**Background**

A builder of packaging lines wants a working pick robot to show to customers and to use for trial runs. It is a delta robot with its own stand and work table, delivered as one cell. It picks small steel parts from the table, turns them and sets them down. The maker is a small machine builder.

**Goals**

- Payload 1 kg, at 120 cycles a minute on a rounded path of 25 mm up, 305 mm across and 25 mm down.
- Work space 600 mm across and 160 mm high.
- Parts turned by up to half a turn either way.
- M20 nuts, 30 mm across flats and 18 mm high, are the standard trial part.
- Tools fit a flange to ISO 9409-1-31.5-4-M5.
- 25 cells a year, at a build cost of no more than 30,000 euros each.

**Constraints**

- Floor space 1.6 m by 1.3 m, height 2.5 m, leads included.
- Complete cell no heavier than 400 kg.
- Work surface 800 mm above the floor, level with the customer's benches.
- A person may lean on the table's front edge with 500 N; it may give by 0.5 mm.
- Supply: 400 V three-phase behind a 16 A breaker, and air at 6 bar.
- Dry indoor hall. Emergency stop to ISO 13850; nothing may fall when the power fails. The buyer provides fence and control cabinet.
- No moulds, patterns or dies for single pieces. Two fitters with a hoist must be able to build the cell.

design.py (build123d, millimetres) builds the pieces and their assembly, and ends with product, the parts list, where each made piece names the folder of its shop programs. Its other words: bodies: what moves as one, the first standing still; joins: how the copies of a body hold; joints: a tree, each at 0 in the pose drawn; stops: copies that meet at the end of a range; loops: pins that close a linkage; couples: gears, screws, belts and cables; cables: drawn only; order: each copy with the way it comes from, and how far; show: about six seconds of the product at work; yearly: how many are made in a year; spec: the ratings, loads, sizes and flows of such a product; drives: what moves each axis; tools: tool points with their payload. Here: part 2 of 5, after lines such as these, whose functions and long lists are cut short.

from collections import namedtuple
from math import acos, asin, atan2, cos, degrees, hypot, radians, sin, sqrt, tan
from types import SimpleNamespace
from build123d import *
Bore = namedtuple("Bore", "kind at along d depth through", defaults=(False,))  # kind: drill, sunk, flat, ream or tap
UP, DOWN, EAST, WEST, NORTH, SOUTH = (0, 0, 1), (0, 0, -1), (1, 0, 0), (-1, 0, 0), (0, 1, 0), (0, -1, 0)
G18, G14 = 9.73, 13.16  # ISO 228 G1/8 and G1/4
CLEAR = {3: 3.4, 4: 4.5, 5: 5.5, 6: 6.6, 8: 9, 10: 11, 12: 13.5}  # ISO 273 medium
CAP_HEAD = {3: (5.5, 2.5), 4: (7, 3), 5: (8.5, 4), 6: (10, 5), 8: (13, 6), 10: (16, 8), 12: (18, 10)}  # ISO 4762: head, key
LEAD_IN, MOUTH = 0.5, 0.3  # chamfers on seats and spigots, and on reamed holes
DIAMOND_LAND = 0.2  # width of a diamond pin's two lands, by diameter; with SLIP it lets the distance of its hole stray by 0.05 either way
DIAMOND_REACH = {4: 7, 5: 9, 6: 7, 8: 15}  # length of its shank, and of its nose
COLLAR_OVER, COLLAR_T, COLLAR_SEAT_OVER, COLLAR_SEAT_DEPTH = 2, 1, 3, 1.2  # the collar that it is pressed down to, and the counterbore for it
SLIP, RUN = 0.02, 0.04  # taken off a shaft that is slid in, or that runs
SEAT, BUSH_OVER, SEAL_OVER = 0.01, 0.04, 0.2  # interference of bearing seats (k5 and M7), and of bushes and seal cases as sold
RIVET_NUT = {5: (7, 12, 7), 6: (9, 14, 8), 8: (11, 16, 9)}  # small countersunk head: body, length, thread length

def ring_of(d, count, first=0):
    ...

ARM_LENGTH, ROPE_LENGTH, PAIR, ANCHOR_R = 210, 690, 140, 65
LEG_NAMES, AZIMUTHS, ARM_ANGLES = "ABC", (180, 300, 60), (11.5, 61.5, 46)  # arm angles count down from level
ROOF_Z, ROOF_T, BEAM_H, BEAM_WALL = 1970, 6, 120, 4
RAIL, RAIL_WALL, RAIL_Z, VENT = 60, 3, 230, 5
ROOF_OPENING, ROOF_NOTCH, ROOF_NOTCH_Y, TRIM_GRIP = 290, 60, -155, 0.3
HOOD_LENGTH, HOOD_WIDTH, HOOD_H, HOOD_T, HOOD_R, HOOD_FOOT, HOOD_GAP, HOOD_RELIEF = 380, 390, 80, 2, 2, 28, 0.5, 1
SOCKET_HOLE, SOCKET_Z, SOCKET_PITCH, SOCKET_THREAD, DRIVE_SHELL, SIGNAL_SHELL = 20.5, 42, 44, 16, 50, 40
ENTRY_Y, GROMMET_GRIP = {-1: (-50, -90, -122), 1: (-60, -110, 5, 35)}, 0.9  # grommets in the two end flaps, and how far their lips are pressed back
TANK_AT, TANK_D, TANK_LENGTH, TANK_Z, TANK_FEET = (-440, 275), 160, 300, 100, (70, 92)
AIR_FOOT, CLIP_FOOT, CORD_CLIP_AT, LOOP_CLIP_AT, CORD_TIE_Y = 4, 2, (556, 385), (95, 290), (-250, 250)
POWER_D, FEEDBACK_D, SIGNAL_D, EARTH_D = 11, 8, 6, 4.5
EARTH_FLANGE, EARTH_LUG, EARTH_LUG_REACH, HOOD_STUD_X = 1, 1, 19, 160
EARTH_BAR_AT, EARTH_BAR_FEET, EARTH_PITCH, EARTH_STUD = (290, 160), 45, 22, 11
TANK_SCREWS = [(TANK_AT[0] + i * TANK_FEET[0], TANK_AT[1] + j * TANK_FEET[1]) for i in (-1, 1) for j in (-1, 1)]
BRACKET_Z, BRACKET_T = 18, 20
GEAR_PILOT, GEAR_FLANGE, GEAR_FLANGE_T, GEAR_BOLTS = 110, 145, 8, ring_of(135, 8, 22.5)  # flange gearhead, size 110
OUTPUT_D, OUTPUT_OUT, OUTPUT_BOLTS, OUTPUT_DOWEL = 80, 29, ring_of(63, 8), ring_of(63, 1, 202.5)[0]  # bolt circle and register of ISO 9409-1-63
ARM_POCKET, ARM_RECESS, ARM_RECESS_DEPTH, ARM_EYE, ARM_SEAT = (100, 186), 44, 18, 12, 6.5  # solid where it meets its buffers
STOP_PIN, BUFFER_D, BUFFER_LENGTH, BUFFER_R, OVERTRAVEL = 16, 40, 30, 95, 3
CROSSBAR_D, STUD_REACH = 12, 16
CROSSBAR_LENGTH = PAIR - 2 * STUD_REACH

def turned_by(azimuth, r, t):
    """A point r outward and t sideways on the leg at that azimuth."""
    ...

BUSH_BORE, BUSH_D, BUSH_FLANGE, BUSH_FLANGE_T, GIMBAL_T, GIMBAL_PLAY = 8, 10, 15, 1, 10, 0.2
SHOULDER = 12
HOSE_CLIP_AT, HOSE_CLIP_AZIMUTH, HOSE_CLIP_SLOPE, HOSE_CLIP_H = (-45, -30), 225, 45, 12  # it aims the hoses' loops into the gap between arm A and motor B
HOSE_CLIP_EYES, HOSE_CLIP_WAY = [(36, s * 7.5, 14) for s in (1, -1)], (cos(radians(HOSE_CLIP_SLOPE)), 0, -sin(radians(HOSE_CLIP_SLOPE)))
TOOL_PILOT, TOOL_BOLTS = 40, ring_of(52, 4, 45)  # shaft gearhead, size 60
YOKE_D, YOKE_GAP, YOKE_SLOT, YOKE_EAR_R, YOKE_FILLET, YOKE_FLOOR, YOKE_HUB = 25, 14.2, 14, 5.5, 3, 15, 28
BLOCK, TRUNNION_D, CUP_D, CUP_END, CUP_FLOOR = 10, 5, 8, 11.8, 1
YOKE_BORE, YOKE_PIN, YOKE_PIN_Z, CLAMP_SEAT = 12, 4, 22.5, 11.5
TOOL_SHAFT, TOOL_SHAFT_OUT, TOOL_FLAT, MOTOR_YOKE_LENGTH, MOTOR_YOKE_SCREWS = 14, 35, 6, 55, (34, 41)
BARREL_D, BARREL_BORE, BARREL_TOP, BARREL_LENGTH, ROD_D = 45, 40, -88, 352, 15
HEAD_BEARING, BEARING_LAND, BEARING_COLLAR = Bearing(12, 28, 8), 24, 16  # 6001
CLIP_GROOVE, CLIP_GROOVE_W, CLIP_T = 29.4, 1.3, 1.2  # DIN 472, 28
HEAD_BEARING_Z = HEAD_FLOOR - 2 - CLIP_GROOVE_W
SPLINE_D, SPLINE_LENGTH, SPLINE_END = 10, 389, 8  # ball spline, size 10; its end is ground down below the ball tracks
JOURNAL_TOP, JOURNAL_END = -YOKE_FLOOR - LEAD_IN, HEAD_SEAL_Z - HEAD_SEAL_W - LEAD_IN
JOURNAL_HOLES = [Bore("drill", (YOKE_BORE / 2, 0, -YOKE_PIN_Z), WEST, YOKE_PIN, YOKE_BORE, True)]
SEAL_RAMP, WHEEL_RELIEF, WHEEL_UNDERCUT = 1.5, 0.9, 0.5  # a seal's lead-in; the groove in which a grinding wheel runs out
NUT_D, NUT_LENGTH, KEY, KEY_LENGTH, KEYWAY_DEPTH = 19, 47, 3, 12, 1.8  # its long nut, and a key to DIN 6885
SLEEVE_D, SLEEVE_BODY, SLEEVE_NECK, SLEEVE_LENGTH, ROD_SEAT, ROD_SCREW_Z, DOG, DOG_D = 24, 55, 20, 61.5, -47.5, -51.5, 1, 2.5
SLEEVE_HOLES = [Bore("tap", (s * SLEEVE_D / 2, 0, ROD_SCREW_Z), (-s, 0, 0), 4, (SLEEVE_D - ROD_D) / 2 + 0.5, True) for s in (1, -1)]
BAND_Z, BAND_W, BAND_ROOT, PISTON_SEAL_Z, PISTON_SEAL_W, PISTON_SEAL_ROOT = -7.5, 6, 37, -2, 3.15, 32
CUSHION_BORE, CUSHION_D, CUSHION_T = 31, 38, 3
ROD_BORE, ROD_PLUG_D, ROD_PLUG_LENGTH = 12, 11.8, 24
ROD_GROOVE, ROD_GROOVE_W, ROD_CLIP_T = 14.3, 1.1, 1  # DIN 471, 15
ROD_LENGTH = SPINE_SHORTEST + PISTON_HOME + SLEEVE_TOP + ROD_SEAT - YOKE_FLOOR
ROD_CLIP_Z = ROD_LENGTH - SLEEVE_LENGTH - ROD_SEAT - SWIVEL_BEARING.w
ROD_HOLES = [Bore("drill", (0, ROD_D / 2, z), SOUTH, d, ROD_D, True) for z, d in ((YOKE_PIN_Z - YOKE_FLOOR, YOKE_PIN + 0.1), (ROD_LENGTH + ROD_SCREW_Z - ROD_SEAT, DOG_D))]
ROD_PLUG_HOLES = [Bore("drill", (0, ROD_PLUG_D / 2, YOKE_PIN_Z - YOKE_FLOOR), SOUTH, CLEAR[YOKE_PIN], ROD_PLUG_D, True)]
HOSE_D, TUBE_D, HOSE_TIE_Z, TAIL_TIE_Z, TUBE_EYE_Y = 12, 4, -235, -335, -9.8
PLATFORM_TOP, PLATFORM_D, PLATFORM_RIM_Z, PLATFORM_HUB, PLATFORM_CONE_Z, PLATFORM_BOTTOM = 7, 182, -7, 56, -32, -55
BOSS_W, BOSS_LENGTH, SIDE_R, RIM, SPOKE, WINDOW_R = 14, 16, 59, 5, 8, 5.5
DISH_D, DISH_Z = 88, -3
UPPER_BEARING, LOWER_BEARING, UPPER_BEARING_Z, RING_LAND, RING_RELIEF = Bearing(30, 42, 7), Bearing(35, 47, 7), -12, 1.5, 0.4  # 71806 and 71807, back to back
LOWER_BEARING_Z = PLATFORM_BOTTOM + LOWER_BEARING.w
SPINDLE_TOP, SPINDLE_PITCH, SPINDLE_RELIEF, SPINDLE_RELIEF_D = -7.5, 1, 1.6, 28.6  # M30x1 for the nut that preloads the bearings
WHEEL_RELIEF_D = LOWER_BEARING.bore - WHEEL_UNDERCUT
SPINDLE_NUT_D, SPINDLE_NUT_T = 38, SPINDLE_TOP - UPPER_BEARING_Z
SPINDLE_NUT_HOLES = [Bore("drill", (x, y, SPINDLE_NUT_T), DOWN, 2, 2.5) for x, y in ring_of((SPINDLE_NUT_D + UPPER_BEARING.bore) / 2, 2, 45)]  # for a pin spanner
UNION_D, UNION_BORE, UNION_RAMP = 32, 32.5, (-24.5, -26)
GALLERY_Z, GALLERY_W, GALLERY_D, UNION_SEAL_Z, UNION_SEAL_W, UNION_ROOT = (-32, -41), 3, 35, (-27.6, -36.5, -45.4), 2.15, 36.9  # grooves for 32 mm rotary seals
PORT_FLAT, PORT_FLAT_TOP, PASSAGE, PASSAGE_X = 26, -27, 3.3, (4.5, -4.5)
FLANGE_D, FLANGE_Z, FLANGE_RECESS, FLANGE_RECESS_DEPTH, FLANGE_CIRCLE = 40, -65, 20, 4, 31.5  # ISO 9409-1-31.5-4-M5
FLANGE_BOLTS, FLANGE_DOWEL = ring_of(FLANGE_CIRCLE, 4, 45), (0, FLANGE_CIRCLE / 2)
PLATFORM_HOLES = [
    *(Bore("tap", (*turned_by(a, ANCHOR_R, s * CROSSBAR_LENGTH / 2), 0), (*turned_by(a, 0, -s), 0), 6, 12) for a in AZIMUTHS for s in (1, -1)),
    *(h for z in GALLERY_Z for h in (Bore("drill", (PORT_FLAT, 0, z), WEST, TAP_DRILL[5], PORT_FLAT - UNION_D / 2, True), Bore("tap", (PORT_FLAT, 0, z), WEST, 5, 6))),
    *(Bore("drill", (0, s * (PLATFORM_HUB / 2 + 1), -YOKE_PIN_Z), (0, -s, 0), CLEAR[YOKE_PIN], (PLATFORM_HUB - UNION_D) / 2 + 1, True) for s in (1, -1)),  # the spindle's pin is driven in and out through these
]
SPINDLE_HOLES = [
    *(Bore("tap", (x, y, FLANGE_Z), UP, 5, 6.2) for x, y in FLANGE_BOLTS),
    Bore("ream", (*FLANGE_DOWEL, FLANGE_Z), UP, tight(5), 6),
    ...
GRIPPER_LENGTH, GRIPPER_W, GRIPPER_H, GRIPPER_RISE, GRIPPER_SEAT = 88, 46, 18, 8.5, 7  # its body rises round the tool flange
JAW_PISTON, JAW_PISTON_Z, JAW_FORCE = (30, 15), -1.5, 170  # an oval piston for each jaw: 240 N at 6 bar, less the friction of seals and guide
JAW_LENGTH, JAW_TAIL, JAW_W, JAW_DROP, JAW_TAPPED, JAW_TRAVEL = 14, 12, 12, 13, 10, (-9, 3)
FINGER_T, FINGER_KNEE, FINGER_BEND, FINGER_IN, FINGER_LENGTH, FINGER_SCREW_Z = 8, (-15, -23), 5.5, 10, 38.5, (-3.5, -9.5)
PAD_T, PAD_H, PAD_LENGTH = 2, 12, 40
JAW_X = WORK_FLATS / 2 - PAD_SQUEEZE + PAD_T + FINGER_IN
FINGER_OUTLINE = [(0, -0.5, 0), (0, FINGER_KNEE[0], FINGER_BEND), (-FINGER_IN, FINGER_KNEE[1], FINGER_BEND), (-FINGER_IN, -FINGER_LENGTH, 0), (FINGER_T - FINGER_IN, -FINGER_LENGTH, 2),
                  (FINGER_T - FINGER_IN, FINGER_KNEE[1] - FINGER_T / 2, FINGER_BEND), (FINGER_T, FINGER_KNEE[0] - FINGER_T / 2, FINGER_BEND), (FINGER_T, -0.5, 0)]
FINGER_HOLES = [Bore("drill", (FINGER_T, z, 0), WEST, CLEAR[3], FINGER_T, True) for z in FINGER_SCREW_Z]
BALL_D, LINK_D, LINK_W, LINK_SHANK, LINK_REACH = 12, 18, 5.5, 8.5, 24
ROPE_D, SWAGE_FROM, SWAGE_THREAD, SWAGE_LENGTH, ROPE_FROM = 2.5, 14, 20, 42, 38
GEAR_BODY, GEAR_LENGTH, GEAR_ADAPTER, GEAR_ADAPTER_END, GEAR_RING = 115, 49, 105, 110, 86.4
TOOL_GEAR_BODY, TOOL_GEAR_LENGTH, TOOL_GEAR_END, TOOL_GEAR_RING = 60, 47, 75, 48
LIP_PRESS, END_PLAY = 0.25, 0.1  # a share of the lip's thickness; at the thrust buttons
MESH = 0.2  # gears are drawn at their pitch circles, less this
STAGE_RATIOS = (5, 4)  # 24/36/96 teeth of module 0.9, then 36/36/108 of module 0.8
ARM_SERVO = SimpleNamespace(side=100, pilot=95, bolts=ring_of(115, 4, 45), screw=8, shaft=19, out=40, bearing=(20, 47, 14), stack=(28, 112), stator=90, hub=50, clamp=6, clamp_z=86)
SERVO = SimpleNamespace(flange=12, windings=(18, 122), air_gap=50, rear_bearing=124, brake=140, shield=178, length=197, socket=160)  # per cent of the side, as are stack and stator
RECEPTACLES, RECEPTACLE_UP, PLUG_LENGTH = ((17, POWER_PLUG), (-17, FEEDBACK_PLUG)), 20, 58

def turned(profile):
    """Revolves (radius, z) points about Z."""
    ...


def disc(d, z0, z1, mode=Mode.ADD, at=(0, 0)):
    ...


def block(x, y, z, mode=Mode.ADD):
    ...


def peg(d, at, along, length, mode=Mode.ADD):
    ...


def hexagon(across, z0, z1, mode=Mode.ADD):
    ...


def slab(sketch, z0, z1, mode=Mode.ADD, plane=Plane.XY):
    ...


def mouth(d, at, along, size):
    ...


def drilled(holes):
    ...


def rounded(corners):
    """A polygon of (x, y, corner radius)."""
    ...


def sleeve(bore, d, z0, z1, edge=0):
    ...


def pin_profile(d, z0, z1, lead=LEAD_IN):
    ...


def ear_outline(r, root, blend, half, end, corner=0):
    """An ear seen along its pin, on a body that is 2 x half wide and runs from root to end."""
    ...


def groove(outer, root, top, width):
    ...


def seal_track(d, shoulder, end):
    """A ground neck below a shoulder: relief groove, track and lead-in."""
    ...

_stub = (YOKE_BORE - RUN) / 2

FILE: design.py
JOURNAL_STUB = [(_stub - LEAD_IN, JOURNAL_TOP), (_stub, JOURNAL_TOP - LEAD_IN), (_stub, -YOKE_HUB), (BEARING_COLLAR / 2, -YOKE_HUB)]
JOURNAL_TRACK = seal_track(HEAD_BEARING.bore - SLIP, HEAD_BEARING_Z, JOURNAL_END)


def make_spline_journal():
    """Bonded over the spline's end. Its stub is pinned in the upper joint; below its collar it runs in the head's bearing and seal, on a hardened and ground track."""
    with BuildPart() as part:
        turned([(0, JOURNAL_TOP), *JOURNAL_STUB, (BEARING_COLLAR / 2, HEAD_BEARING_Z), *JOURNAL_TRACK, (0, JOURNAL_END)])
        disc(SPLINE_END, JOURNAL_END, JOURNAL_TOP, Mode.SUBTRACT)
        mouth(SPLINE_END, (0, 0, JOURNAL_END), UP, MOUTH)
        drilled(JOURNAL_HOLES)
    return part.part


SLEEVE_OUTSIDE = [(SLEEVE_D / 2 - LEAD_IN, 0), (SLEEVE_D / 2, -LEAD_IN), (SLEEVE_D / 2, -SLEEVE_BODY)]
SLEEVE_TRACK = seal_track(SLEEVE_NECK, -SLEEVE_BODY, -SLEEVE_LENGTH)
SLEEVE_BORE = [(NUT_D / 2 + LEAD_IN, 0), (NUT_D / 2, -LEAD_IN), (NUT_D / 2, -NUT_LENGTH), ((ROD_D + RUN) / 2, -NUT_LENGTH), ((ROD_D + RUN) / 2, -SLEEVE_LENGTH)]


def key_outline(play=0):
    with BuildSketch() as outline:
        with Locations((0, -NUT_LENGTH / 2)):
            SlotOverall(KEY_LENGTH - play, KEY - play, 90)
    return outline.sketch


def make_spline_sleeve():
    """Holds the spline nut on the rod; the nut's key lies in its window. The neck that the piston's rotary seal runs on is hardened and ground."""
    with BuildPart() as part:
        turned(SLEEVE_OUTSIDE + SLEEVE_TRACK + SLEEVE_BORE[::-1])
        mouth(ROD_D + RUN, (0, 0, -SLEEVE_LENGTH), UP, MOUTH)
        slab(key_outline(), 0, SLEEVE_D, Mode.SUBTRACT, Plane.YZ)
        drilled(SLEEVE_HOLES)
    return part.part


ROD_GROUND = ROD_D - SEAT
_rod = pin_profile(ROD_GROUND, 0, ROD_LENGTH)[1:-1]
ROD_PROFILE = [(ROD_BORE / 2 + MOUTH, 0), *_rod[:2], *groove(ROD_GROUND, ROD_GROOVE, ROD_CLIP_Z, ROD_GROOVE_W)[::-1], *_rod[2:], (ROD_BORE / 2 + MOUTH, ROD_LENGTH), (ROD_BORE / 2, ROD_LENGTH - MOUTH), (ROD_BORE / 2, MOUTH)]


def make_piston_rod():
    with BuildPart() as part:
        turned(ROD_PROFILE)
        drilled(ROD_HOLES)
    return part.part


ROD_PLUG_PROFILE = [(0, 0), (ROD_PLUG_D / 2, 0), *pin_profile(ROD_PLUG_D, 0, ROD_PLUG_LENGTH)[3:]]


def make_rod_plug():
    """Seals the hollow rod, and backs it under the clamp hub."""
    with BuildPart() as part:
        turned(ROD_PLUG_PROFILE)
        drilled(ROD_PLUG_HOLES)
    return part.part


def make_wear_band():
    with BuildPart() as part:
        add(sleeve(BAND_ROOT, BARREL_BORE - 0.06, 0.2 - BAND_W, -0.2))
        block((0, BARREL_BORE), (-1, 1), (-BAND_W, 0), Mode.SUBTRACT)
    return part.part


def make_cushion():
    return sleeve(CUSHION_BORE, CUSHION_D, 0, CUSHION_T)


# ================================================================ platform and tool
def ring_seat(d, mouth_z, floor, way):
    """A seat for an outer ring, from its mouth to the union's bore; way points inward."""
    r, relief = d / 2, floor + way * RING_RELIEF
    return [(r + LEAD_IN, mouth_z), (r, mouth_z + way * LEAD_IN), (r, floor), (r - RING_LAND, floor), (r - RING_LAND, relief), (UNION_BORE / 2, relief)]


PLATFORM_OUTSIDE = [(PLATFORM_D / 2, PLATFORM_TOP), (PLATFORM_D / 2, PLATFORM_RIM_Z), (PLATFORM_HUB / 2, PLATFORM_CONE_Z), (PLATFORM_HUB / 2, PLATFORM_BOTTOM + LEAD_IN), (PLATFORM_HUB / 2 - LEAD_IN, PLATFORM_BOTTOM)]
_seat = ring_seat(UPPER_BEARING.d - SEAT, UPPER_BEARING_Z + LEAD_IN, UPPER_BEARING_Z - UPPER_BEARING.w, -1)
PLATFORM_UPPER_BORE = [(DISH_D / 2, PLATFORM_TOP), (_seat[0][0], DISH_Z), *_seat]
PLATFORM_LOWER_BORE = ring_seat(LOWER_BEARING.d + SLIP, PLATFORM_BOTTOM, LOWER_BEARING_Z, 1)
UNION_GROOVES = sorted([(z + UNION_SEAL_W / 2, UNION_SEAL_W, UNION_ROOT) for z in UNION_SEAL_Z] + [(z + GALLERY_W / 2, GALLERY_W, GALLERY_D) for z in GALLERY_Z], reverse=True)


def platform_outline():
    inner, outer, face = ANCHOR_R - BOSS_W / 2, ANCHOR_R + BOSS_W / 2, CROSSBAR_LENGTH / 2
    side = [(inner, -face, WINDOW_R), (outer, -face, 1), (outer, BOSS_LENGTH - face, 8), (SIDE_R, -BOSS_LENGTH, 20), (SIDE_R, BOSS_LENGTH, 20), (outer, face - BOSS_LENGTH, 8), (outer, face, 1), (inner, face, WINDOW_R)]
    return rounded([(*turned_by(a, r, t), f) for a in AZIMUTHS for r, t, f in side])


def platform_windows():
    """Three windows between hub, rim and the spokes that run to the corners."""
    rim, end = SIDE_R - RIM, (ANCHOR_R - BOSS_W / 2) / 2 + CROSSBAR_LENGTH / 2 * sin(radians(60)) - RIM
    corner = turned_by(60, end, -SPOKE / 2)
    heel = corner[1] - (rim - corner[0]) * tan(radians(30))
    with BuildSketch() as window:
        Polygon((SPOKE / 2 / sin(radians(60)), 0), (corner[0], -corner[1]), (rim, -heel), (rim, heel), corner, align=None)
        Circle(PLATFORM_HUB / 2 + 1, mode=Mode.SUBTRACT)
        fillet(window.vertices(), WINDOW_R)
    return [window.sketch.rotate(Axis.Z, a) for a in AZIMUTHS]


def make_platform():
    inside = [*PLATFORM_UPPER_BORE, *(p for top, width, root in UNION_GROOVES for p in groove(UNION_BORE, root, top, width))]
    with BuildPart() as part:
        turned(PLATFORM_OUTSIDE + PLATFORM_LOWER_BORE + inside[::-1])
        slab(platform_outline(), PLATFORM_BOTTOM, PLATFORM_TOP, Mode.INTERSECT)
        for window in platform_windows():
            slab(window, PLATFORM_BOTTOM, PLATFORM_TOP, Mode.SUBTRACT)
        block((PORT_FLAT, PLATFORM_HUB), (-PLATFORM_HUB / 2, PLATFORM_HUB / 2), (PLATFORM_BOTTOM, PORT_FLAT_TOP), Mode.SUBTRACT)
        drilled(PLATFORM_HOLES)
    return part.part


# the lower bearing is pressed on; the upper one slides on its journal as the nut preloads the pair
_upper, _lower = (UPPER_BEARING.bore - SEAT) / 2, (LOWER_BEARING.bore + SEAT) / 2
SPINDLE_THREADED = [(UPPER_BEARING.bore / 2 - LEAD_IN, SPINDLE_TOP), (UPPER_BEARING.bore / 2, SPINDLE_TOP - LEAD_IN), *groove(UPPER_BEARING.bore, SPINDLE_RELIEF_D, UPPER_BEARING_Z, SPINDLE_RELIEF)[:-1]]
SPINDLE_GROUND = [(_upper, UPPER_BEARING_Z - SPINDLE_RELIEF), (_upper, UNION_RAMP[0]), (UNION_D / 2, UNION_RAMP[1]), (UNION_D / 2, LOWER_BEARING_Z), (_lower - LEAD_IN, LOWER_BEARING_Z),
                  (_lower, LOWER_BEARING_Z - LEAD_IN), (_lower, PLATFORM_BOTTOM + WHEEL_RELIEF)]
SPINDLE_FLANGE = [*groove(LOWER_BEARING.bore, WHEEL_RELIEF_D, PLATFORM_BOTTOM + WHEEL_RELIEF, WHEEL_RELIEF)[1:3],
                  (FLANGE_D / 2 - LEAD_IN, PLATFORM_BOTTOM), (FLANGE_D / 2, PLATFORM_BOTTOM - LEAD_IN), (FLANGE_D / 2, FLANGE_Z + LEAD_IN), (FLANGE_D / 2 - LEAD_IN, FLANGE_Z)]
SPINDLE_CUP = [(YOKE_D / 2 + MOUTH, SPINDLE_TOP), (YOKE_D / 2, SPINDLE_TOP - MOUTH), (YOKE_D / 2, -YOKE_HUB)]


def make_spindle():
    """The lower universal joint sits in its cup; the land that the air seals run on is hardened and ground."""
    with BuildPart() as part:
        turned([*SPINDLE_THREADED, *SPINDLE_GROUND, *SPINDLE_FLANGE, (0, FLANGE_Z), (0, -YOKE_HUB), *SPINDLE_CUP[::-1]])
        disc(FLANGE_RECESS, FLANGE_Z, FLANGE_Z + FLANGE_RECESS_DEPTH, Mode.SUBTRACT)
        mouth(FLANGE_RECESS, (0, 0, FLANGE_Z), UP, LEAD_IN)
        drilled(SPINDLE_HOLES)
    return part.part


def make_spindle_nut():
    with BuildPart() as part:
        disc(SPINDLE_NUT_D, 0, SPINDLE_NUT_T)
        chamfer(part.edges().filter_by(GeomType.CIRCLE).sort_by(Axis.Z)[0], LEAD_IN)
        disc(UPPER_BEARING.bore, 0, SPINDLE_NUT_T, Mode.SUBTRACT)
        drilled(SPINDLE_NUT_HOLES)
    return part.part


def make_finger():
    """As wide as the jaw, with a foot as long as the pad."""
    with BuildPart() as part:
        slab(rounded(FINGER_OUTLINE), -PAD_LENGTH / 2, PAD_LENGTH / 2)
        for side in (1, -1):
            block((-FINGER_IN, FINGER_T), (PAD_H - FINGER_LENGTH, 0), (side * JAW_W / 2, side * PAD_LENGTH / 2), Mode.SUBTRACT)
        drilled(FINGER_HOLES)
    return part.part


def make_finger_pad():
    with BuildPart() as part:
        with BuildSketch():
            RectangleRounded(PAD_H, PAD_LENGTH, 1)
        extrude(amount=PAD_T)
    return part.part


# ================================================================ standard parts
def cap_screw(d, length):
    (head, key), tip = CAP_HEAD[d], min(0.12 * d, 0.6)
    with BuildPart() as part:
        turned([(0, -length), (d / 2 - tip, -length), (d / 2, tip - length), (d / 2, 0), (head / 2, 0), (head / 2, 0.9 * d), (head / 2 - 0.09 * d, d), (0, d)])
        hexagon(key, 0.45 * d, d, Mode.SUBTRACT)
    return part.part


def button_screw(d, length):
    """ISO 7380."""
    with BuildPart() as part:
        turned([(0, -length), (0.38 * d, -length), (d / 2, 0.12 * d - length), (d / 2, 0), (0.95 * d, 0), (0.95 * d, 0.1 * d), (0.75 * d, 0.38 * d), (0.45 * d, 0.55 * d), (0, 0.55 * d)])
        hexagon(0.625 * d, 0.2 * d, 0.55 * d, Mode.SUBTRACT)
    return part.part


def set_screw(d, length):
    with BuildPart() as part:
        turned([(0, -length), (0.38 * d, -length), (d / 2, 0.12 * d - length), (d / 2, 0), (0, 0)])
        hexagon(d / 2, -0.39 * length, 0, Mode.SUBTRACT)
    return part.part


def dowel(d, length):
    with BuildPart() as part:
        turned(pin_profile(d, 0, length, min(d / 10, 0.5)))
    return part.part


def diamond_pin(d):
    """z = 0 is the joint face, under which the collar is shut in. The nose bears on two lands, and is relieved along X, the line to the joint's round dowel or register."""
    r, land, lead, root = (d - SLIP) / 2, DIAMOND_LAND * d / 2, min(d / 10, LEAD_IN), COLLAR_T - COLLAR_SEAT_DEPTH
    crest, tail, tip = sqrt(r * r - land * land), -COLLAR_SEAT_DEPTH - DIAMOND_REACH[d], root + DIAMOND_REACH[d]
    with BuildPart() as part:
        turned([*pin_profile(d, tail, tip, lead)[:3], (d / 2, root), (r, root), *pin_profile(d - SLIP, tail, tip, lead)[3:]])
        disc(d + COLLAR_OVER, -COLLAR_SEAT_DEPTH, root)
        with BuildSketch(Plane.XY.offset(root)):
            Polygon((land, d), (land, crest), (r - lead, 0), (land, -crest), (land, -d), (d, -d), (d, d), align=None)
            mirror(about=Plane.YZ)
        extrude(amount=DIAMOND_REACH[d], mode=Mode.SUBTRACT)
    return part.part


def nut(d, across, height):
    with BuildPart() as part:
        turned([(d / 2, 0), (across / 2, 0), (0.58 * across, 0.06 * across), (0.58 * across, height - 0.06 * across), (across / 2, height), (d / 2, height)])
        hexagon(across, 0, height, Mode.INTERSECT)
    return part.part


def o_ring(bore, cord):
    with BuildPart() as part:
        Torus((bore + cord) / 2, cord / 2)
    return part.part


def ring_thickness(bearing):
    return 0.16 * (bearing.d - bearing.bore)


def inner_ring(bearing):
    return sleeve(bearing.bore, bearing.bore + 2 * ring_thickness(bearing), 0, bearing.w, MOUTH)


def outer_ring(bearing):
    """With the balls, and the seals that lie a little below its faces."""
    lip, rim = bearing.bore / 2 + ring_thickness(bearing) + 0.05, bearing.d / 2 - ring_thickness(bearing)
    half = [(lip, RING_RELIEF), (rim, RING_RELIEF), (rim, 0), (bearing.d / 2 - MOUTH, 0), (bearing.d / 2, MOUTH)]
    with BuildPart() as part:
        turned(half + [(r, bearing.w - z) for r, z in half[::-1]])
    return part.part


def unit_bearing(bore, d, width):
    """A bearing inside a bought unit: two rings with the ball track between them."""
    ring = (d - bore) / 7
    with BuildPart() as part:
        turned([(bore / 2 + SLIP, 0), *((r, z) for r, z in ((bore / 2 + ring, 0), (bore / 2 + ring, 0.2 * width), (d / 2 - ring, 0.2 * width), (d / 2 - ring, 0))), (d / 2, 0), (d / 2, width),
                (d / 2 - ring, width), (d / 2 - ring, 0.8 * width), (bore / 2 + ring, 0.8 * width), (bore / 2 + ring, width), (bore / 2 + SLIP, width)])
    return part.part


def lip_seal(bore, d, width):
    lip = (d - bore) / 8
    bore, d = bore - 2 * LIP_PRESS * lip, d + SEAL_OVER
    with BuildPart() as part:
        turned([(bore / 2, 0), (d / 2 - MOUTH, 0), (d / 2, MOUTH), (d / 2, width), (d / 2 - lip, width), (d / 2 - lip, width / 3), (bore / 2 + lip, width / 3), (bore / 2 + lip, 0.8 * width), (bore / 2, 0.8 * width)])
    return part.part


def make_circlip():
    with BuildPart() as part:
        disc(CLIP_GROOVE, 0, CLIP_T)
        disc(25.2, 0, CLIP_T, Mode.SUBTRACT, (0.4, 0))
        for side in (-1, 1):
            disc(4.6, 0, CLIP_T, at=(10.6, 5.8 * side))
            disc(2, 0, CLIP_T, Mode.SUBTRACT, (10.6, 5.8 * side))
        block((0, CLIP_GROOVE), (-3.6, 3.6), (0, CLIP_T), Mode.SUBTRACT)
    return part.part


def make_piston_clip():
    with BuildPart() as part:
        add(sleeve(CLIP_GROOVE - 4.8, CLIP_GROOVE, 0, CLIP_T))
        block((0, CLIP_GROOVE), (-2.5, 2.5), (0, CLIP_T), Mode.SUBTRACT)
    return part.part


def make_rod_clip():
    with BuildPart() as part:
        disc(ROD_GROOVE + 3.4, 0, ROD_CLIP_T, at=(-0.5, 0))
        for side in (-1, 1):
            disc(3.6, 0, ROD_CLIP_T, at=(8.5, 2.6 * side))
            disc(1.7, 0, ROD_CLIP_T, Mode.SUBTRACT, (8.5, 2.6 * side))
        disc(ROD_GROOVE, 0, ROD_CLIP_T, Mode.SUBTRACT)
        block((0, ROD_GROOVE), (-1, 1), (0, ROD_CLIP_T), Mode.SUBTRACT)
    return part.part


def make_hub_plug():
    r = ARM_EYE / 2
    with BuildPart() as part:
        turned([(0, -2), (r, -2), (r + 2, -1), (r + 2, 0), (r + SEAL_OVER, 0), (r + SEAL_OVER, 5), (r - LEAD_IN, 6), (r - 2, 6), (r - 2, 0), (0, 0)])
    return part.part


def make_flanged_bush():
    with BuildPart() as part:
        disc(BUSH_D + BUSH_OVER, 0, GIMBAL_T)
        disc(BUSH_FLANGE, -BUSH_FLANGE_T, 0)
        disc(BUSH_BORE + SLIP, -BUSH_FLANGE_T, GIMBAL_T, Mode.SUBTRACT)
    return part.part


def make_shoulder_screw():
    with BuildPart() as part:
        turned([(0, -SHOULDER - 8), (2.4, -SHOULDER - 8), (3, -SHOULDER - 7.4), (3, -SHOULDER), ((BUSH_BORE - SLIP) / 2, -SHOULDER), ((BUSH_BORE - SLIP) / 2, 0), (6.5, 0), (6.5, 4), (6, 4.5), (0, 4.5)])
        hexagon(4, 1.5, 4.5, Mode.SUBTRACT)
    return part.part


def make_buffer():
    return sleeve(STOP_PIN - 2 * SEAL_OVER, BUFFER_D, 0, BUFFER_LENGTH, LEAD_IN)


def spring_pin(d, length):
    """ISO 8752."""
    with BuildPart() as part:
        turned(pin_profile(d, 0, length, d / 10))
        disc(0.6 * d, 0, length, Mode.SUBTRACT)
        block((0, d), (-0.1, 0.1), (0, length), Mode.SUBTRACT)
    return part.part


def dog_screw(d, length):
    """ISO 4028, with the short dog."""
    with BuildPart() as part:
        turned([(0, -length), (DOG_D / 2 - SLIP, -length), (DOG_D / 2 - SLIP, DOG - length), (d / 2, DOG - length), (d / 2, 0), (0, 0)])
        hexagon(d / 2, -2, 0, Mode.SUBTRACT)
    return part.part


def rivet_nut(d):
    """The bulge that setting raises behind the wall is left off."""
    body, length, threaded = RIVET_NUT[d]
    with BuildPart() as part:
        turned([(d / 2, -length), (body / 2 - LEAD_IN, -length), (body / 2, LEAD_IN - length), (body / 2, -LEAD_IN), (body / 2 + LEAD_IN, 0), (d / 2 + MOUTH, 0), (d / 2 + MOUTH, threaded - length), (d / 2, threaded - length)])
    return part.part


# ---------------------------------------------------------------- rope with its ball links; the links' boots are left off
def make_ball_stud():
    with BuildPart() as part:
        Sphere(BALL_D / 2)
        turned([(0, 0), (2.25, 0), (2.25, 6), (2.8, 10), (3.5, 12), (3, 12), (3, STUD_REACH + 9.4), (2.4, STUD_REACH + 10), (0, STUD_REACH + 10)])
        hexagon(8, 12, STUD_REACH)
    return part.part


def make_link_liner():
    with BuildPart() as part:
        Sphere(BALL_D / 2 + 0.7)
        Sphere(BALL_D / 2 + SLIP, mode=Mode.SUBTRACT)
        disc(LINK_D, -4, LINK_W / 2 - 0.3, Mode.INTERSECT)
    return part.part


def make_link_housing():
    with BuildPart() as part:
        turned([(0, -7.5), (4, -7.5), (LINK_D / 2, -LINK_W / 2), (LINK_D / 2, 1), (7, LINK_W / 2 - 0.3), (0, LINK_W / 2 - 0.3)])
        peg(LINK_SHANK, (LINK_D / 2 + 2, 0, 0), EAST, LINK_REACH - LINK_D / 2 - 2)
        peg(LINK_W - 1, (0, 0, 0), EAST, LINK_REACH)
        Sphere(BALL_D / 2 + 0.7, mode=Mode.SUBTRACT)
        peg(5, (LINK_REACH, 0, 0), WEST, 12, Mode.SUBTRACT)
    return part.part


def make_swage_stud():
    with BuildPart() as part:
        turned([(0, 0), (2, 0), (2.5, 0.5), (2.5, SWAGE_THREAD), (2.3, SWAGE_THREAD + 1), (2.3, SWAGE_LENGTH - 3), (1.7, SWAGE_LENGTH), (0, SWAGE_LENGTH)])
        disc(ROPE_D, ROPE_FROM - SWAGE_FROM, SWAGE_LENGTH, Mode.SUBTRACT)
    return part.part


def make_rope():
    with BuildPart() as part:
        disc(ROPE_D, ROPE_FROM, ROPE_LENGTH - ROPE_FROM)
    return part.part


# ---------------------------------------------------------------- universal joints; z runs from the cross to the hub's end, and the cups lie along X
def yoke(hub, holes):
    r = (YOKE_D - SLIP) / 2
    with BuildPart() as part:
        turned([(0, -YOKE_EAR_R), (r, -YOKE_EAR_R), *hub, (0, hub[-1][1])])
        slab(ear_outline(YOKE_EAR_R, YOKE_SLOT, YOKE_FILLET, YOKE_D, hub[-1][1]), -YOKE_D, YOKE_D, Mode.INTERSECT, Plane.YZ)
        block((-YOKE_GAP / 2, YOKE_GAP / 2), (-YOKE_D, YOKE_D), (-YOKE_D, YOKE_SLOT), Mode.SUBTRACT)
        peg(CUP_D, (-YOKE_D, 0, 0), EAST, 2 * YOKE_D, Mode.SUBTRACT)
        drilled(holes)
        mouth(holes[0].d, holes[0].at, DOWN, LEAD_IN)
    return part.part


def plain_hub(length):
    return pin_profile(YOKE_D - SLIP, 0, length)[3:5]


def hub_bore(d, end, floor=YOKE_FLOOR):
    return Bore("drill", (0, 0, end), DOWN, d, end - floor)


YOKE_PIN_HOLE = Bore("drill", (0, YOKE_D / 2, YOKE_PIN_Z), SOUTH, YOKE_PIN, YOKE_D, True)


def make_motor_yoke():
    return yoke(plain_hub(MOTOR_YOKE_LENGTH), [hub_bore(TOOL_SHAFT, MOTOR_YOKE_LENGTH, YOKE_HUB), *(Bore("tap", (0, -YOKE_D / 2, z), NORTH, 5, 6, True) for z in MOTOR_YOKE_SCREWS)])


def pinned_yoke():
    return yoke(plain_hub(YOKE_HUB), [hub_bore(YOKE_BORE, YOKE_HUB), YOKE_PIN_HOLE])


def make_rod_yoke():
    """A slit clamp hub; its screw passes through the rod."""
    screw = (0, YOKE_D / 2, YOKE_PIN_Z)
    with BuildPart() as part:
        add(yoke(plain_hub(YOKE_HUB), [hub_bore(ROD_D, YOKE_HUB), YOKE_PIN_HOLE, Bore("drill", screw, SOUTH, YOKE_PIN + 0.1, YOKE_D / 2), Bore("flat", screw, SOUTH, 7.5, YOKE_D / 2 - CLAMP_SEAT)]))
        block((-YOKE_D, YOKE_D), (-0.5, 0.5), (YOKE_FLOOR + 1, YOKE_HUB), Mode.SUBTRACT)
    return part.part


def make_cross_block():
    with BuildPart() as part:
        Box(BLOCK, BLOCK, BLOCK)
        chamfer(part.edges(), 1)
        for along in (EAST, WEST, UP, DOWN):
            peg(CUP_D - 1, (0, 0, 0), along, YOKE_GAP / 2 - SLIP)
            peg(TRUNNION_D - RUN, (0, 0, 0), along, CUP_END - CUP_FLOOR - SLIP)
    return part.part


def make_needle_cup():
    """With its needles and their seal."""
    with BuildPart() as part:
        disc(CUP_D, YOKE_GAP / 2, CUP_END)
        disc(TRUNNION_D, YOKE_GAP / 2, CUP_END - CUP_FLOOR, Mode.SUBTRACT)
    return part.part


# ---------------------------------------------------------------- ball spline
def spline_section(play):
    with BuildSketch() as section:
        Circle(SPLINE_D / 2 + play)
        with PolarLocations(SPLINE_D / 2 + 0.3, 2, 90):
            Circle(1 - play, mode=Mode.SUBTRACT)
    return section.sketch


def make_spline_shaft():
    """z = 0 is its upper end. The ball tracks run right through the stock length, and out over the shoulder of the end."""
    shoulder = JOURNAL_END - JOURNAL_TOP
    with BuildPart() as part:
        turned(pin_profile(SPLINE_D, -SPLINE_LENGTH, 0))
        slab(spline_section(0), -SPLINE_LENGTH, shoulder, Mode.INTERSECT)
        turned(pin_profile(SPLINE_END - RUN, shoulder - 1, 0))
        peg(YOKE_PIN, (-SPLINE_D, 0, -JOURNAL_TOP - YOKE_PIN_Z), EAST, 2 * SPLINE_D, Mode.SUBTRACT)
    return part.part


def make_spline_nut():
    with BuildPart() as part:
        turned(pin_profile(NUT_D - SLIP, -NUT_LENGTH, 0))
        slab(spline_section(SLIP), -NUT_LENGTH, 0, Mode.SUBTRACT)
        slab(key_outline(), NUT_D / 2 - KEYWAY_DEPTH, NUT_D, Mode.SUBTRACT, Plane.YZ)
    return part.part


def make_spline_key():
    with BuildPart() as part:
        slab(key_outline(SLIP), NUT_D / 2 - KEYWAY_DEPTH, NUT_D / 2 - KEYWAY_DEPTH + KEY, plane=Plane.YZ)
    return part.part

# ---------------------------------------------------------------- gearheads; z runs from the mounting face toward the motor
def adapter(servo, side, z0, z1, bearing):
    with BuildPart() as part:
        with BuildSketch(Plane.XY.offset(z0)):
            chamfer(Rectangle(side, side).vertices(), side / 20)
        extrude(amount=z1 - z0)
        disc(servo.hub + 8, z0 + bearing[2], z1, Mode.SUBTRACT)
        disc(bearing[1], z0, z0 + bearing[2], Mode.SUBTRACT)
        disc(servo.pilot, z1 - 4, z1, Mode.SUBTRACT)
        peg(2 * servo.clamp, (0, -clamp_offset(servo), servo.clamp_z), EAST, side, Mode.SUBTRACT)
        for at in servo.bolts:
            disc(servo.screw, z1 - 2.5 * servo.screw, z1, Mode.SUBTRACT, at)
    return part.part


def clamp_offset(servo):
    return (servo.shaft + servo.hub) / 4 - 0.5


def sun_with_clamp(servo, sun, z0, journal, z1, z2, z3):
    """The sun from z0, its journal from z1, and from z2 to z3 the slit hub that grips the motor's shaft."""
    y = -clamp_offset(servo)
    with BuildPart() as part:
        turned([(0, z0), ((sun - MESH) / 2, z0), ((sun - MESH) / 2, z1), (journal / 2, z1), (journal / 2, z2), (servo.hub / 2, z2), (servo.hub / 2, z3), (servo.shaft / 2, z3), (servo.shaft / 2, z1 + 2), (0, z1 + 2)])
        block((-0.75, 0.75), (-servo.hub, 0), (z2, z3), Mode.SUBTRACT)
        peg(servo.clamp, (0, y, servo.clamp_z), WEST, servo.hub, Mode.SUBTRACT)
        peg(CLEAR[servo.clamp], (0, y, servo.clamp_z), EAST, servo.hub, Mode.SUBTRACT)
        peg(CAP_HEAD[servo.clamp][0] + 0.5, (servo.clamp, y, servo.clamp_z), EAST, servo.hub, Mode.SUBTRACT)
    return part.part


def planet_size(ring, ratio):
    """Diameters of sun and planet, and the places of the three planets."""
    sun = ring / (ratio - 1)
    return sun, (ring - sun) / 2, ring_of((ring + sun) / 2, 3)


INPUT_SUN, INPUT_PLANET, INPUT_PINS = planet_size(GEAR_RING, STAGE_RATIOS[0])
OUTPUT_SUN, OUTPUT_PLANET, OUTPUT_PINS = planet_size(GEAR_RING, STAGE_RATIOS[1])
TOOL_SUN, TOOL_PLANET, TOOL_PINS = planet_size(TOOL_GEAR_RING, STAGE_RATIOS[0])
OUTPUT_BEARING, OUTPUT_BEARING_Z, INPUT_BEARING = (70, 90, 10), (-12, 0), (30, 55, 13)  # 61814 and 6006
OUTPUT_FLOOR, OUTPUT_STAGE, MIDDLE_PLATE, INPUT_STAGE, PLANET_PIN = -15, (15, 29), (30, 35), (36, 48.5), 12
TOOL_BEARING, TOOL_BEARING_Z, TOOL_STAGE, TOOL_INPUT_BEARING, TOOL_PIN = (17, 35, 10), (2, 13), (32, 44), (20, 32, 7), 8  # 6003 and 6804


def make_gear_housing():
    with BuildPart() as part:
        turned([(50, -BRACKET_T), (GEAR_PILOT / 2 - 1, -BRACKET_T), ((GEAR_PILOT - SLIP) / 2, 1 - BRACKET_T), ((GEAR_PILOT - SLIP) / 2, 0), (GEAR_FLANGE / 2, 0), (GEAR_FLANGE / 2, GEAR_FLANGE_T),
                (GEAR_BODY / 2, GEAR_FLANGE_T), (GEAR_BODY / 2, GEAR_LENGTH - 3), (GEAR_BODY / 2 - 3, GEAR_LENGTH), (49.5, GEAR_LENGTH), (49.5, GEAR_LENGTH - 1.6), (46.9, GEAR_LENGTH - 1.6), (46.9, GEAR_LENGTH),
                (GEAR_RING / 2, GEAR_LENGTH), (GEAR_RING / 2, 10), (45, 10), (45, 0), (42, 0), (42, -2), (45, -2), (45, -13), (50, -13)])
        for at in GEAR_BOLTS:
            disc(CLEAR[5], 0, GEAR_FLANGE_T, Mode.SUBTRACT, at)
    return part.part


def make_output_carrier():
    with BuildPart() as part:
        turned([(0, -OUTPUT_OUT), (OUTPUT_D / 2 - LEAD_IN, -OUTPUT_OUT), ((OUTPUT_D - SLIP) / 2, LEAD_IN - OUTPUT_OUT), ((OUTPUT_D - SLIP) / 2, -12.1), (35, -12.1), (35, OUTPUT_STAGE[0] - 0.5),
                (20, OUTPUT_STAGE[0] - 0.5), (20, OUTPUT_FLOOR), (0, OUTPUT_FLOOR)])
        for at in OUTPUT_PINS:
            disc(PLANET_PIN, OUTPUT_STAGE[0] - 1, OUTPUT_STAGE[1], at=at)
        for at in OUTPUT_BOLTS:
            disc(6, -OUTPUT_OUT, 13 - OUTPUT_OUT, Mode.SUBTRACT, at)
        disc(6, -OUTPUT_OUT, 8 - OUTPUT_OUT, Mode.SUBTRACT, OUTPUT_DOWEL)
    return part.part


def make_middle_carrier():
    with BuildPart() as part:
        disc(OUTPUT_SUN - MESH, OUTPUT_STAGE[0], MIDDLE_PLATE[0])
        disc(GEAR_RING - 14, *MIDDLE_PLATE)
        disc(8, OUTPUT_FLOOR + END_PLAY, INPUT_STAGE[0] - END_PLAY)
        for at in INPUT_PINS:
            disc(PLANET_PIN, MIDDLE_PLATE[1], INPUT_STAGE[1], at=at)
    return part.part


def make_tool_gear_housing():
    with BuildPart() as part:
        turned([(9, -3), (TOOL_PILOT / 2 - LEAD_IN, -3), ((TOOL_PILOT - SLIP) / 2, LEAD_IN - 3), ((TOOL_PILOT - SLIP) / 2, 0), (TOOL_GEAR_BODY / 2, 0), (TOOL_GEAR_BODY / 2, TOOL_GEAR_LENGTH),
                (TOOL_GEAR_RING / 2, TOOL_GEAR_LENGTH), (TOOL_GEAR_RING / 2, 23), (17.5, 23), (17.5, 2), (9, 2)])
        for at in TOOL_BOLTS:
            disc(5, 0, 12, Mode.SUBTRACT, at)
    return part.part


def make_tool_output_shaft():
    with BuildPart() as part:
        turned([(0, -TOOL_SHAFT_OUT), (TOOL_SHAFT / 2 - LEAD_IN, -TOOL_SHAFT_OUT), ((TOOL_SHAFT - SLIP) / 2, LEAD_IN - TOOL_SHAFT_OUT), ((TOOL_SHAFT - SLIP) / 2, -5), (8.5, -5), (8.5, 23.1), (11, 23.1), (11, 25),
                (22, 25), (22, TOOL_STAGE[0] - 0.5), (0, TOOL_STAGE[0] - 0.5)])
        block((-TOOL_SHAFT, TOOL_SHAFT), (-TOOL_SHAFT, -TOOL_FLAT), (-TOOL_SHAFT_OUT, -12), Mode.SUBTRACT)
        for at in TOOL_PINS:
            disc(TOOL_PIN, TOOL_STAGE[0] - 1, TOOL_STAGE[1], at=at)
    return part.part


# ---------------------------------------------------------------- servo motors; z runs from the flange to the rear
def servo_section(s, side, ribs):
    """A square whose corners are cut back for the flange screws."""
    notch = CAP_HEAD[s.screw][0] / 2 + 0.6
    with BuildSketch() as section:
        Rectangle(side, side)
        with Locations(*[(x * (1 + s.side / 4 / abs(x)), y * (1 + s.side / 4 / abs(y))) for x, y in s.bolts]):
            RectangleRounded(s.side / 2 + 2 * notch, s.side / 2 + 2 * notch, notch, mode=Mode.SUBTRACT)
        if ribs:
            with PolarLocations(side / 2, 4):
                with GridLocations(0, 0.56 * s.side if s is ARM_SERVO else 0.5 * s.side, 1, 2):
                    Rectangle(3, 0.03 * s.side, mode=Mode.SUBTRACT)
    return section.sketch


def servo_frame(s):
    k, (bore, d, w) = s.side / 100, s.bearing
    with BuildPart() as part:
        with BuildSketch():
            chamfer(Rectangle(s.side, s.side).vertices(), s.side / 20)
            with Locations(*s.bolts):
                Circle(CLEAR[s.screw] / 2, mode=Mode.SUBTRACT)
        extrude(amount=k * SERVO.flange)
        disc(s.pilot - SLIP, -3, 0)
        slab(servo_section(s, s.side - 4 * k, True), k * SERVO.flange, k * SERVO.brake)
        slab(servo_section(s, s.side, False), k * SERVO.brake, k * SERVO.shield)
        for x, size in RECEPTACLES:
            peg(size + 1, (x, s.side / 2 - 1, k * SERVO.socket), NORTH, RECEPTACLE_UP + size / 2 + 1.5)
            peg(size, (x, s.side / 2 + RECEPTACLE_UP, k * SERVO.socket), DOWN, 28)
        disc(bore + 1, -3, k * SERVO.shield, Mode.SUBTRACT)
        disc(d, 2 * k, 2 * k + w, Mode.SUBTRACT)
        disc(k * s.stator, 2 * k + w, k * SERVO.rear_bearing, Mode.SUBTRACT)
        disc(d, k * SERVO.rear_bearing, k * SERVO.rear_bearing + w, Mode.SUBTRACT)
        disc(k * 80, k * SERVO.brake + 1, k * SERVO.shield, Mode.SUBTRACT)
    return part.part


def servo_stator(s):
    k, (z0, z1), (end0, end1), bore, back = s.side / 100, s.stack, SERVO.windings, SERVO.air_gap / 2, s.stator / 2
    inner, outer = bore + 4, back - 3
    with BuildPart() as part:
        turned([(k * r, k * z) for r, z in ((bore, z0), (inner, z0), (inner, end0), (outer, end0), (outer, z0), (back, z0), (back, z1), (outer, z1), (outer, end1), (inner, end1), (inner, z1), (bore, z1))])
        with BuildSketch(Plane.XY.offset(k * z0)):
            with PolarLocations(k * (bore + outer) / 2, 12):
                Rectangle(k * (outer - bore - 5), k * 7)
        extrude(amount=k * (z1 - z0), mode=Mode.SUBTRACT)
    return part.part


def servo_rotor(s):
    k, (bore, _, w), (z0, z1) = s.side / 100, s.bearing, s.stack
    with BuildPart() as part:
        turned([(0, -s.out), (s.shaft / 2 - LEAD_IN, -s.out), (s.shaft / 2, LEAD_IN - s.out), (s.shaft / 2, -3), (bore / 2, -3), (bore / 2, 2 * k + w + 0.1), (bore / 2 + 2, 2 * k + w + 0.1), (bore / 2 + 2, k * z0),
                (k * 24.3, k * z0), (k * 24.3, k * z1), (bore / 2 + 2, k * z1), (bore / 2 + 2, k * SERVO.rear_bearing - 0.1), (bore / 2, k * SERVO.rear_bearing - 0.1), (bore / 2, k * 183), (0, k * 183)])
    return part.part


def servo_brake(s):
    """Coil body, armature and pressure plate round the friction disc."""
    k, r = s.side / 100, s.bearing[0] / 2 + 2
    with BuildPart() as part:
        turned([(r, k * SERVO.brake + 1), (k * 40, k * SERVO.brake + 1), (k * 40, k * 174), (r, k * 174), (r, k * 170), (k * 33, k * 170), (k * 33, k * 163), (r, k * 163)])
    return part.part


def servo_cap(s):
    k = s.side / 100
    with BuildPart() as part:
        with BuildSketch(Plane.XY.offset(k * SERVO.shield)):
            chamfer(Rectangle(k * 94, k * 94).vertices(), k * 24)
        extrude(amount=k * (SERVO.length - SERVO.shield))
        chamfer(part.faces().sort_by(Axis.Z)[-1].edges(), k * 5)
        disc(k * 70, k * SERVO.shield, k * 186, Mode.SUBTRACT)
        disc(k * 60, k * 186, k * 193, Mode.SUBTRACT)
    return part.part


def servo_parts(s):
    k, bore = s.side / 100, s.bearing[0]
    with BuildPart() as board:
        disc(k * 70, k * 186 - 1.6, k * 186)
        with Locations((0, 0, k * 186 + 1)):
            with PolarLocations(k * 16, 3):
                Box(k * 12, k * 12, 2)
    return SimpleNamespace(frame=servo_frame(s), stator=servo_stator(s), rotor=servo_rotor(s), bearing=unit_bearing(*s.bearing), brake=servo_brake(s), brake_disc=sleeve(bore, k * 62, k * 163.5, k * 169.5),
                           code_disc=sleeve(bore, k * 44, k * 180, k * 182), board=board.part, cap=servo_cap(s))


def make_rating_plate():
    with BuildPart() as part:
        with BuildSketch():
            RectangleRounded(100, 50, 3)
        extrude(amount=0.5)
    return part.part


def make_cap_plug():
    """Closes the hole through which the encoder is screwed to the shaft."""
    with BuildPart() as part:
        turned([(0, 0), (8, 0), (8, 1), (7, 2), (0, 2)])
        hexagon(5, 0.5, 2, Mode.SUBTRACT)
    return part.part


def motor_plug(size):
    """z = 0 is the end of the receptacle; the gland at its back grips the lead."""
    r = size / 2
    with BuildPart() as part:
        turned([(r, -10), (r + 1.5, -10), (r + 1.5, 6), (r, 7), (r, PLUG_LENGTH - 24), (r - 1.5, PLUG_LENGTH - 23), (r - 1.5, PLUG_LENGTH - 13), (r - 4, PLUG_LENGTH - 10), (0, PLUG_LENGTH - 10), (0, 0), (r, 0)])
    return part.part


# ---------------------------------------------------------------- gripper; z = 0 is the tool flange
def jaw_section(play):
    with BuildSketch() as section:
        with Locations((0, 5.5)):
            Rectangle(JAW_W + 2 * play, 4 + 2 * play)
        with Locations((0, 2)):
            Rectangle(7 + 2 * play, 4.2 + 2 * play)
    return section.sketch


def make_gripper_body():
    """The cylinders lie at both ends, above the jaws' guides, each closed by a sunk cap."""
    guide = JAW_X + JAW_TAIL + JAW_TRAVEL[1]
    with BuildPart() as part:
        with BuildSketch(Plane.XY.offset(-GRIPPER_H)):
            RectangleRounded(GRIPPER_LENGTH, GRIPPER_W, 3)
        extrude(amount=GRIPPER_H + GRIPPER_RISE)
        disc(FLANGE_D + 1, 0, GRIPPER_RISE, Mode.SUBTRACT)
        mouth(FLANGE_D + 1, (0, 0, GRIPPER_RISE), DOWN, LEAD_IN)
        disc(FLANGE_RECESS - RUN, 0, FLANGE_RECESS_DEPTH)
        with BuildSketch(*(Plane.YZ.offset(s * GRIPPER_LENGTH / 2) for s in (1, -1))):
            with Locations((0, JAW_PISTON_Z)):
                SlotOverall(*JAW_PISTON)
        extrude(amount=LEAD_IN, both=True, mode=Mode.SUBTRACT)
        slab(Pos(0, -GRIPPER_H) * jaw_section(SLIP), -guide, guide, Mode.SUBTRACT, Plane.YZ)
        block((JAW_LENGTH - JAW_X - JAW_TRAVEL[0], JAW_X + JAW_TRAVEL[0] - JAW_LENGTH), (-JAW_W, JAW_W), (-GRIPPER_H, 0))
        for x in PASSAGE_X:
            disc(6.2, FLANGE_RECESS_DEPTH - 0.8, FLANGE_RECESS_DEPTH, Mode.SUBTRACT, (x, 0))
            disc(PASSAGE, -6, FLANGE_RECESS_DEPTH, Mode.SUBTRACT, (x, 0))
        for at in FLANGE_BOLTS:
            disc(CLEAR[5], -GRIPPER_H, 0, Mode.SUBTRACT, at)
            disc(9, -GRIPPER_H, GRIPPER_SEAT - GRIPPER_H, Mode.SUBTRACT, at)
        disc(5, -5, 0, Mode.SUBTRACT, FLANGE_DOWEL)
    return part.part


def make_gripper_jaw():
    """x = 0 is the face for the finger, z = 0 the gripper's underside."""
    with BuildPart() as part:
        slab(jaw_section(0), -JAW_LENGTH, JAW_TAIL, plane=Plane.YZ)
        block((-JAW_LENGTH, 0), (-JAW_W / 2, JAW_W / 2), (-JAW_DROP, -0.1))
        for z in FINGER_SCREW_Z:
            peg(3, (0, 0, z), WEST, JAW_TAPPED, Mode.SUBTRACT)
    return part.part


# ---------------------------------------------------------------- air and leads
ELBOW_Z, ELBOW_REACH, STOP_BUTTON_Y, RELEASE_BUTTON_Y = 14, 24, 22, -30
VENT_BODY_X, VENT_BODY_W, VENT_BODY_H, VENT_BORE, VENT_COIL_X, VENT_COIL_H, VENT_OUTLET_X, GAUGE_PORT = (8, 72), 40, 48, 8, 23, 60, 55, 9


def make_elbow():
    """G1/8 swivel elbow; the hose enters along -X."""
    with BuildPart() as part:
        disc(G18, -5.5, 0)
        hexagon(13, 0, 5)
        disc(13, 5, ELBOW_Z + 9)
        peg(HOSE_D + 5, (0, 0, ELBOW_Z), EAST, ELBOW_REACH)
        disc(6, -5.5, ELBOW_Z + 3, Mode.SUBTRACT)
        peg(6, (0, 0, ELBOW_Z), EAST, ELBOW_REACH, Mode.SUBTRACT)
        peg(HOSE_D, (8, 0, ELBOW_Z), EAST, ELBOW_REACH, Mode.SUBTRACT)
    return part.part


def make_tube_fitting():
    with BuildPart() as part:
        turned([(1.25, -4), (2.5, -4), (2.5, 0), (4, 0), (4, 15), (3, 15), (3, 16), (4, 16), (4, 17.5), (TUBE_D / 2, 17.5), (TUBE_D / 2, 5), (1.25, 5)])
    return part.part


def tie_eye_r(d, eye):
    return (d + eye) / 2 + 1


def cable_tie(d, eye, tail):
    """A tie round d; it holds a lead of diameter eye on its -X side, and the lead's return on its +Y side."""
    with BuildPart() as part:
        with BuildSketch():
            Circle(d / 2 + 1)
            if eye:
                with Locations((-tie_eye_r(d, eye), 0), (0, tie_eye_r(d, eye))):
                    Circle(eye / 2 + 1.2)
                    Circle(eye / 2, mode=Mode.SUBTRACT)
            with Locations((d / 2 + 2, 0)):
                Rectangle(4, 5)
            with Locations(((d + tail) / 2, 0)):
                Rectangle(tail, 1)
            Circle(d / 2, mode=Mode.SUBTRACT)
        extrude(amount=2.4, both=True)
    return part.part


def make_tube_tie():
    """Two ties, one through the other: round the crossbar, and round the pair of tubes."""
    with BuildPart() as part:
        add(cable_tie(CROSSBAR_D - RUN, 0, 5))
        with BuildSketch(Plane.YZ):
            with Locations((TUBE_EYE_Y, 0)):
                SlotOverall(2 * TUBE_D + 3.4, TUBE_D + 3, 90)
                SlotOverall(2 * TUBE_D + 1, TUBE_D + 0.6, 90, mode=Mode.SUBTRACT)
        extrude(amount=2.4, both=True)
    return part.part


def make_tube_band():
    """A tie drawn tight round the two tubes, which lie side by side along X."""
    with BuildPart() as part:
        with BuildSketch():
            SlotOverall(2 * TUBE_D + 3, TUBE_D + 2)
            with Locations((0, TUBE_D)):
                Rectangle(5, 4)
            SlotOverall(2 * TUBE_D + 0.8, TUBE_D - 0.2, mode=Mode.SUBTRACT)
        extrude(amount=2.4, both=True)
    return part.part


def make_hose_clip():
    reach, _, height = HOSE_CLIP_EYES[0]
    with BuildPart() as part:
        block((-6, reach - 4), (-6, 6), (0, 3))
        block((reach - 10, reach - 4), (-6, 6), (0, height - 2))
        for d, mode in ((HOSE_D + 5, Mode.ADD), (HOSE_D + 0.2, Mode.SUBTRACT)):
            with Locations(*[Plane(eye, z_dir=HOSE_CLIP_WAY) for eye in HOSE_CLIP_EYES]):
                Cylinder(d / 2, HOSE_CLIP_H, mode=mode)
        disc(CLEAR[5], 0, 3, Mode.SUBTRACT)
    return part.part


def p_clip(d):
    """The lead runs along Y."""
    with BuildPart() as part:
        block((-5, clip_eye_at(d)[0]), (-5, 5), (0, CLIP_FOOT))
        for size, mode in ((d + 3, Mode.ADD), (d + 0.2, Mode.SUBTRACT)):
            peg(size, Vector(clip_eye_at(d)) + (0, -5, 0), NORTH, 10, mode)
        disc(CLEAR[4], 0, CLIP_FOOT, Mode.SUBTRACT)
    return part.part


def clip_eye_at(d):
    return d / 2 + 6, 0, d / 2 + 1.6


def make_cord_tie():
    """Round a side rail, with the cord on its top."""
    with BuildPart() as part:
        with BuildSketch(Plane.XZ):
            RectangleRounded(RAIL + 2, RAIL + 2, 2 * RAIL_WALL + 1)
            with Locations((0, RAIL / 2 + SIGNAL_D / 2 + 1)):
                Circle(SIGNAL_D / 2 + 1.3)
                Circle(SIGNAL_D / 2 + 0.1, mode=Mode.SUBTRACT)
            RectangleRounded(RAIL, RAIL, 2 * RAIL_WALL, mode=Mode.SUBTRACT)
        extrude(amount=2.4, both=True)
    return part.part


def make_roof_grommet():
    r = ROOF_NOTCH / 2
    with BuildPart() as part:
        with BuildSketch(Plane.XZ.rotated((0, 0, 180))):
            Polygon((r - 1.5, -1.5), (r + 5, -1.5), (r + 5, TRIM_GRIP), (r, 0), (r, ROOF_T), (r + 5, ROOF_T - TRIM_GRIP), (r + 5, ROOF_T + 1.5), (r - 1.5, ROOF_T + 1.5), align=None)
        revolve(axis=Axis.Z, revolution_arc=180)
    return part.part


def make_earth_stud():
    with BuildPart() as part:
        turned([(0, 0), (4.5, 0), (4.5, EARTH_FLANGE), (3, EARTH_FLANGE), (3, 11.4), (2.4, 12), (0, 12)])
    return part.part


def make_earth_lug():
    with BuildPart() as part:
        disc(12, 0, EARTH_LUG)
        block((0, 11), (-2.5, 2.5), (0, EARTH_LUG))
        peg(EARTH_D + 1.6, (9, 0, EARTH_D / 2 + 0.9), EAST, EARTH_LUG_REACH - 9)
        disc(6.4, 0, EARTH_LUG, Mode.SUBTRACT)
    return part.part


def make_earth_bar():
    with BuildPart() as part:
        with BuildSketch():
            RectangleRounded(16, 2 * EARTH_BAR_FEET + 20, 2)
            with GridLocations(0, 2 * EARTH_BAR_FEET, 1, 2):
                Circle(CLEAR[6] / 2, mode=Mode.SUBTRACT)
        extrude(amount=AIR_FOOT)
        for j in (-1, 0, 1):
            disc(6, AIR_FOOT, AIR_FOOT + EARTH_STUD, at=(0, j * EARTH_PITCH))
    return part.part


def socket(size, shell, coding=0):
    """z = 0 is the hood's outer face. The contacts lie in a sealed shell, whose gland grips the lead; coding turns the key."""
    r = size / 2
    with BuildPart() as part:
        turned([(0, -shell), (7.5, -shell), (9.5, 3 - shell), (9.5, 12 - shell), (8.5, 12 - shell), (8.5, -SOCKET_THREAD), (10, -SOCKET_THREAD), (10, 0), (14, 0), (14, 3), (r, 3), (r, 20), (r - 2, 20), (r - 2, 6), (0, 6)])
        with PolarLocations(r - 2.4, 1, coding):
            with Locations((0, 0, 13)):
                Box(1.6, 1.6, 14)
    return part.part


def hood_grommet(d):
    """z = 0 is the hood's outer face."""
    r, bore = SOCKET_HOLE / 2, d / 2 + 0.1
    with BuildPart() as part:
        turned([(bore, 2), (r + 3, 2), (r + 3, -GROMMET_GRIP), (r, 0), (r, -HOOD_T), (r + 1, -HOOD_T), (r - 1, -HOOD_T - 3), (bore, -HOOD_T - 3)])
    return part.part


def make_vent_filter():
    with BuildPart() as part:
        turned([(HOSE_D / 2, -SOCKET_THREAD), (10, -SOCKET_THREAD), (10, 0), (14, 0), (14, 4), (11, 4), (9, 36), (0, 36), (0, 32), (HOSE_D / 2, 32)])
    return part.part


def make_tank():
    half = TANK_LENGTH / 2
    with BuildPart() as part:
        for wall, mode in ((0, Mode.ADD), (2, Mode.SUBTRACT)):
            with BuildSketch(Plane.XY.offset(TANK_Z)):
                RectangleRounded(TANK_LENGTH - 2 * wall, TANK_D - 2 * wall, 50 - wall)
                split(bisect_by=Plane.XZ)
            revolve(axis=Axis((0, 0, TANK_Z), EAST), mode=mode)
            if mode is Mode.ADD:
                for x in (-TANK_FEET[0], TANK_FEET[0]):
                    block((x - 15, x + 15), (-TANK_FEET[1] - 12, TANK_FEET[1] + 12), (0, AIR_FOOT))
                    block((x - 15, x - 12), (-50, 50), (3, TANK_Z - 40))
                peg(20, (-half - 20, 0, TANK_Z), EAST, TANK_LENGTH + 40)
        peg(HOSE_D, (-half - 20, 0, TANK_Z), EAST, TANK_LENGTH + 40, Mode.SUBTRACT)
        peg(G14, (half + 20, 0, TANK_Z), WEST, 12, Mode.SUBTRACT)
        for x, y in TANK_SCREWS:
            disc(CLEAR[6], 0, AIR_FOOT, Mode.SUBTRACT, (x - TANK_AT[0], y - TANK_AT[1]))
    return part.part


def make_pressure_switch():
    with BuildPart() as part:
        disc(G18, -7, 0)
        hexagon(24, 0, 10)
        disc(27, 10, 48)
        disc(12, 48, 60)
    return part.part
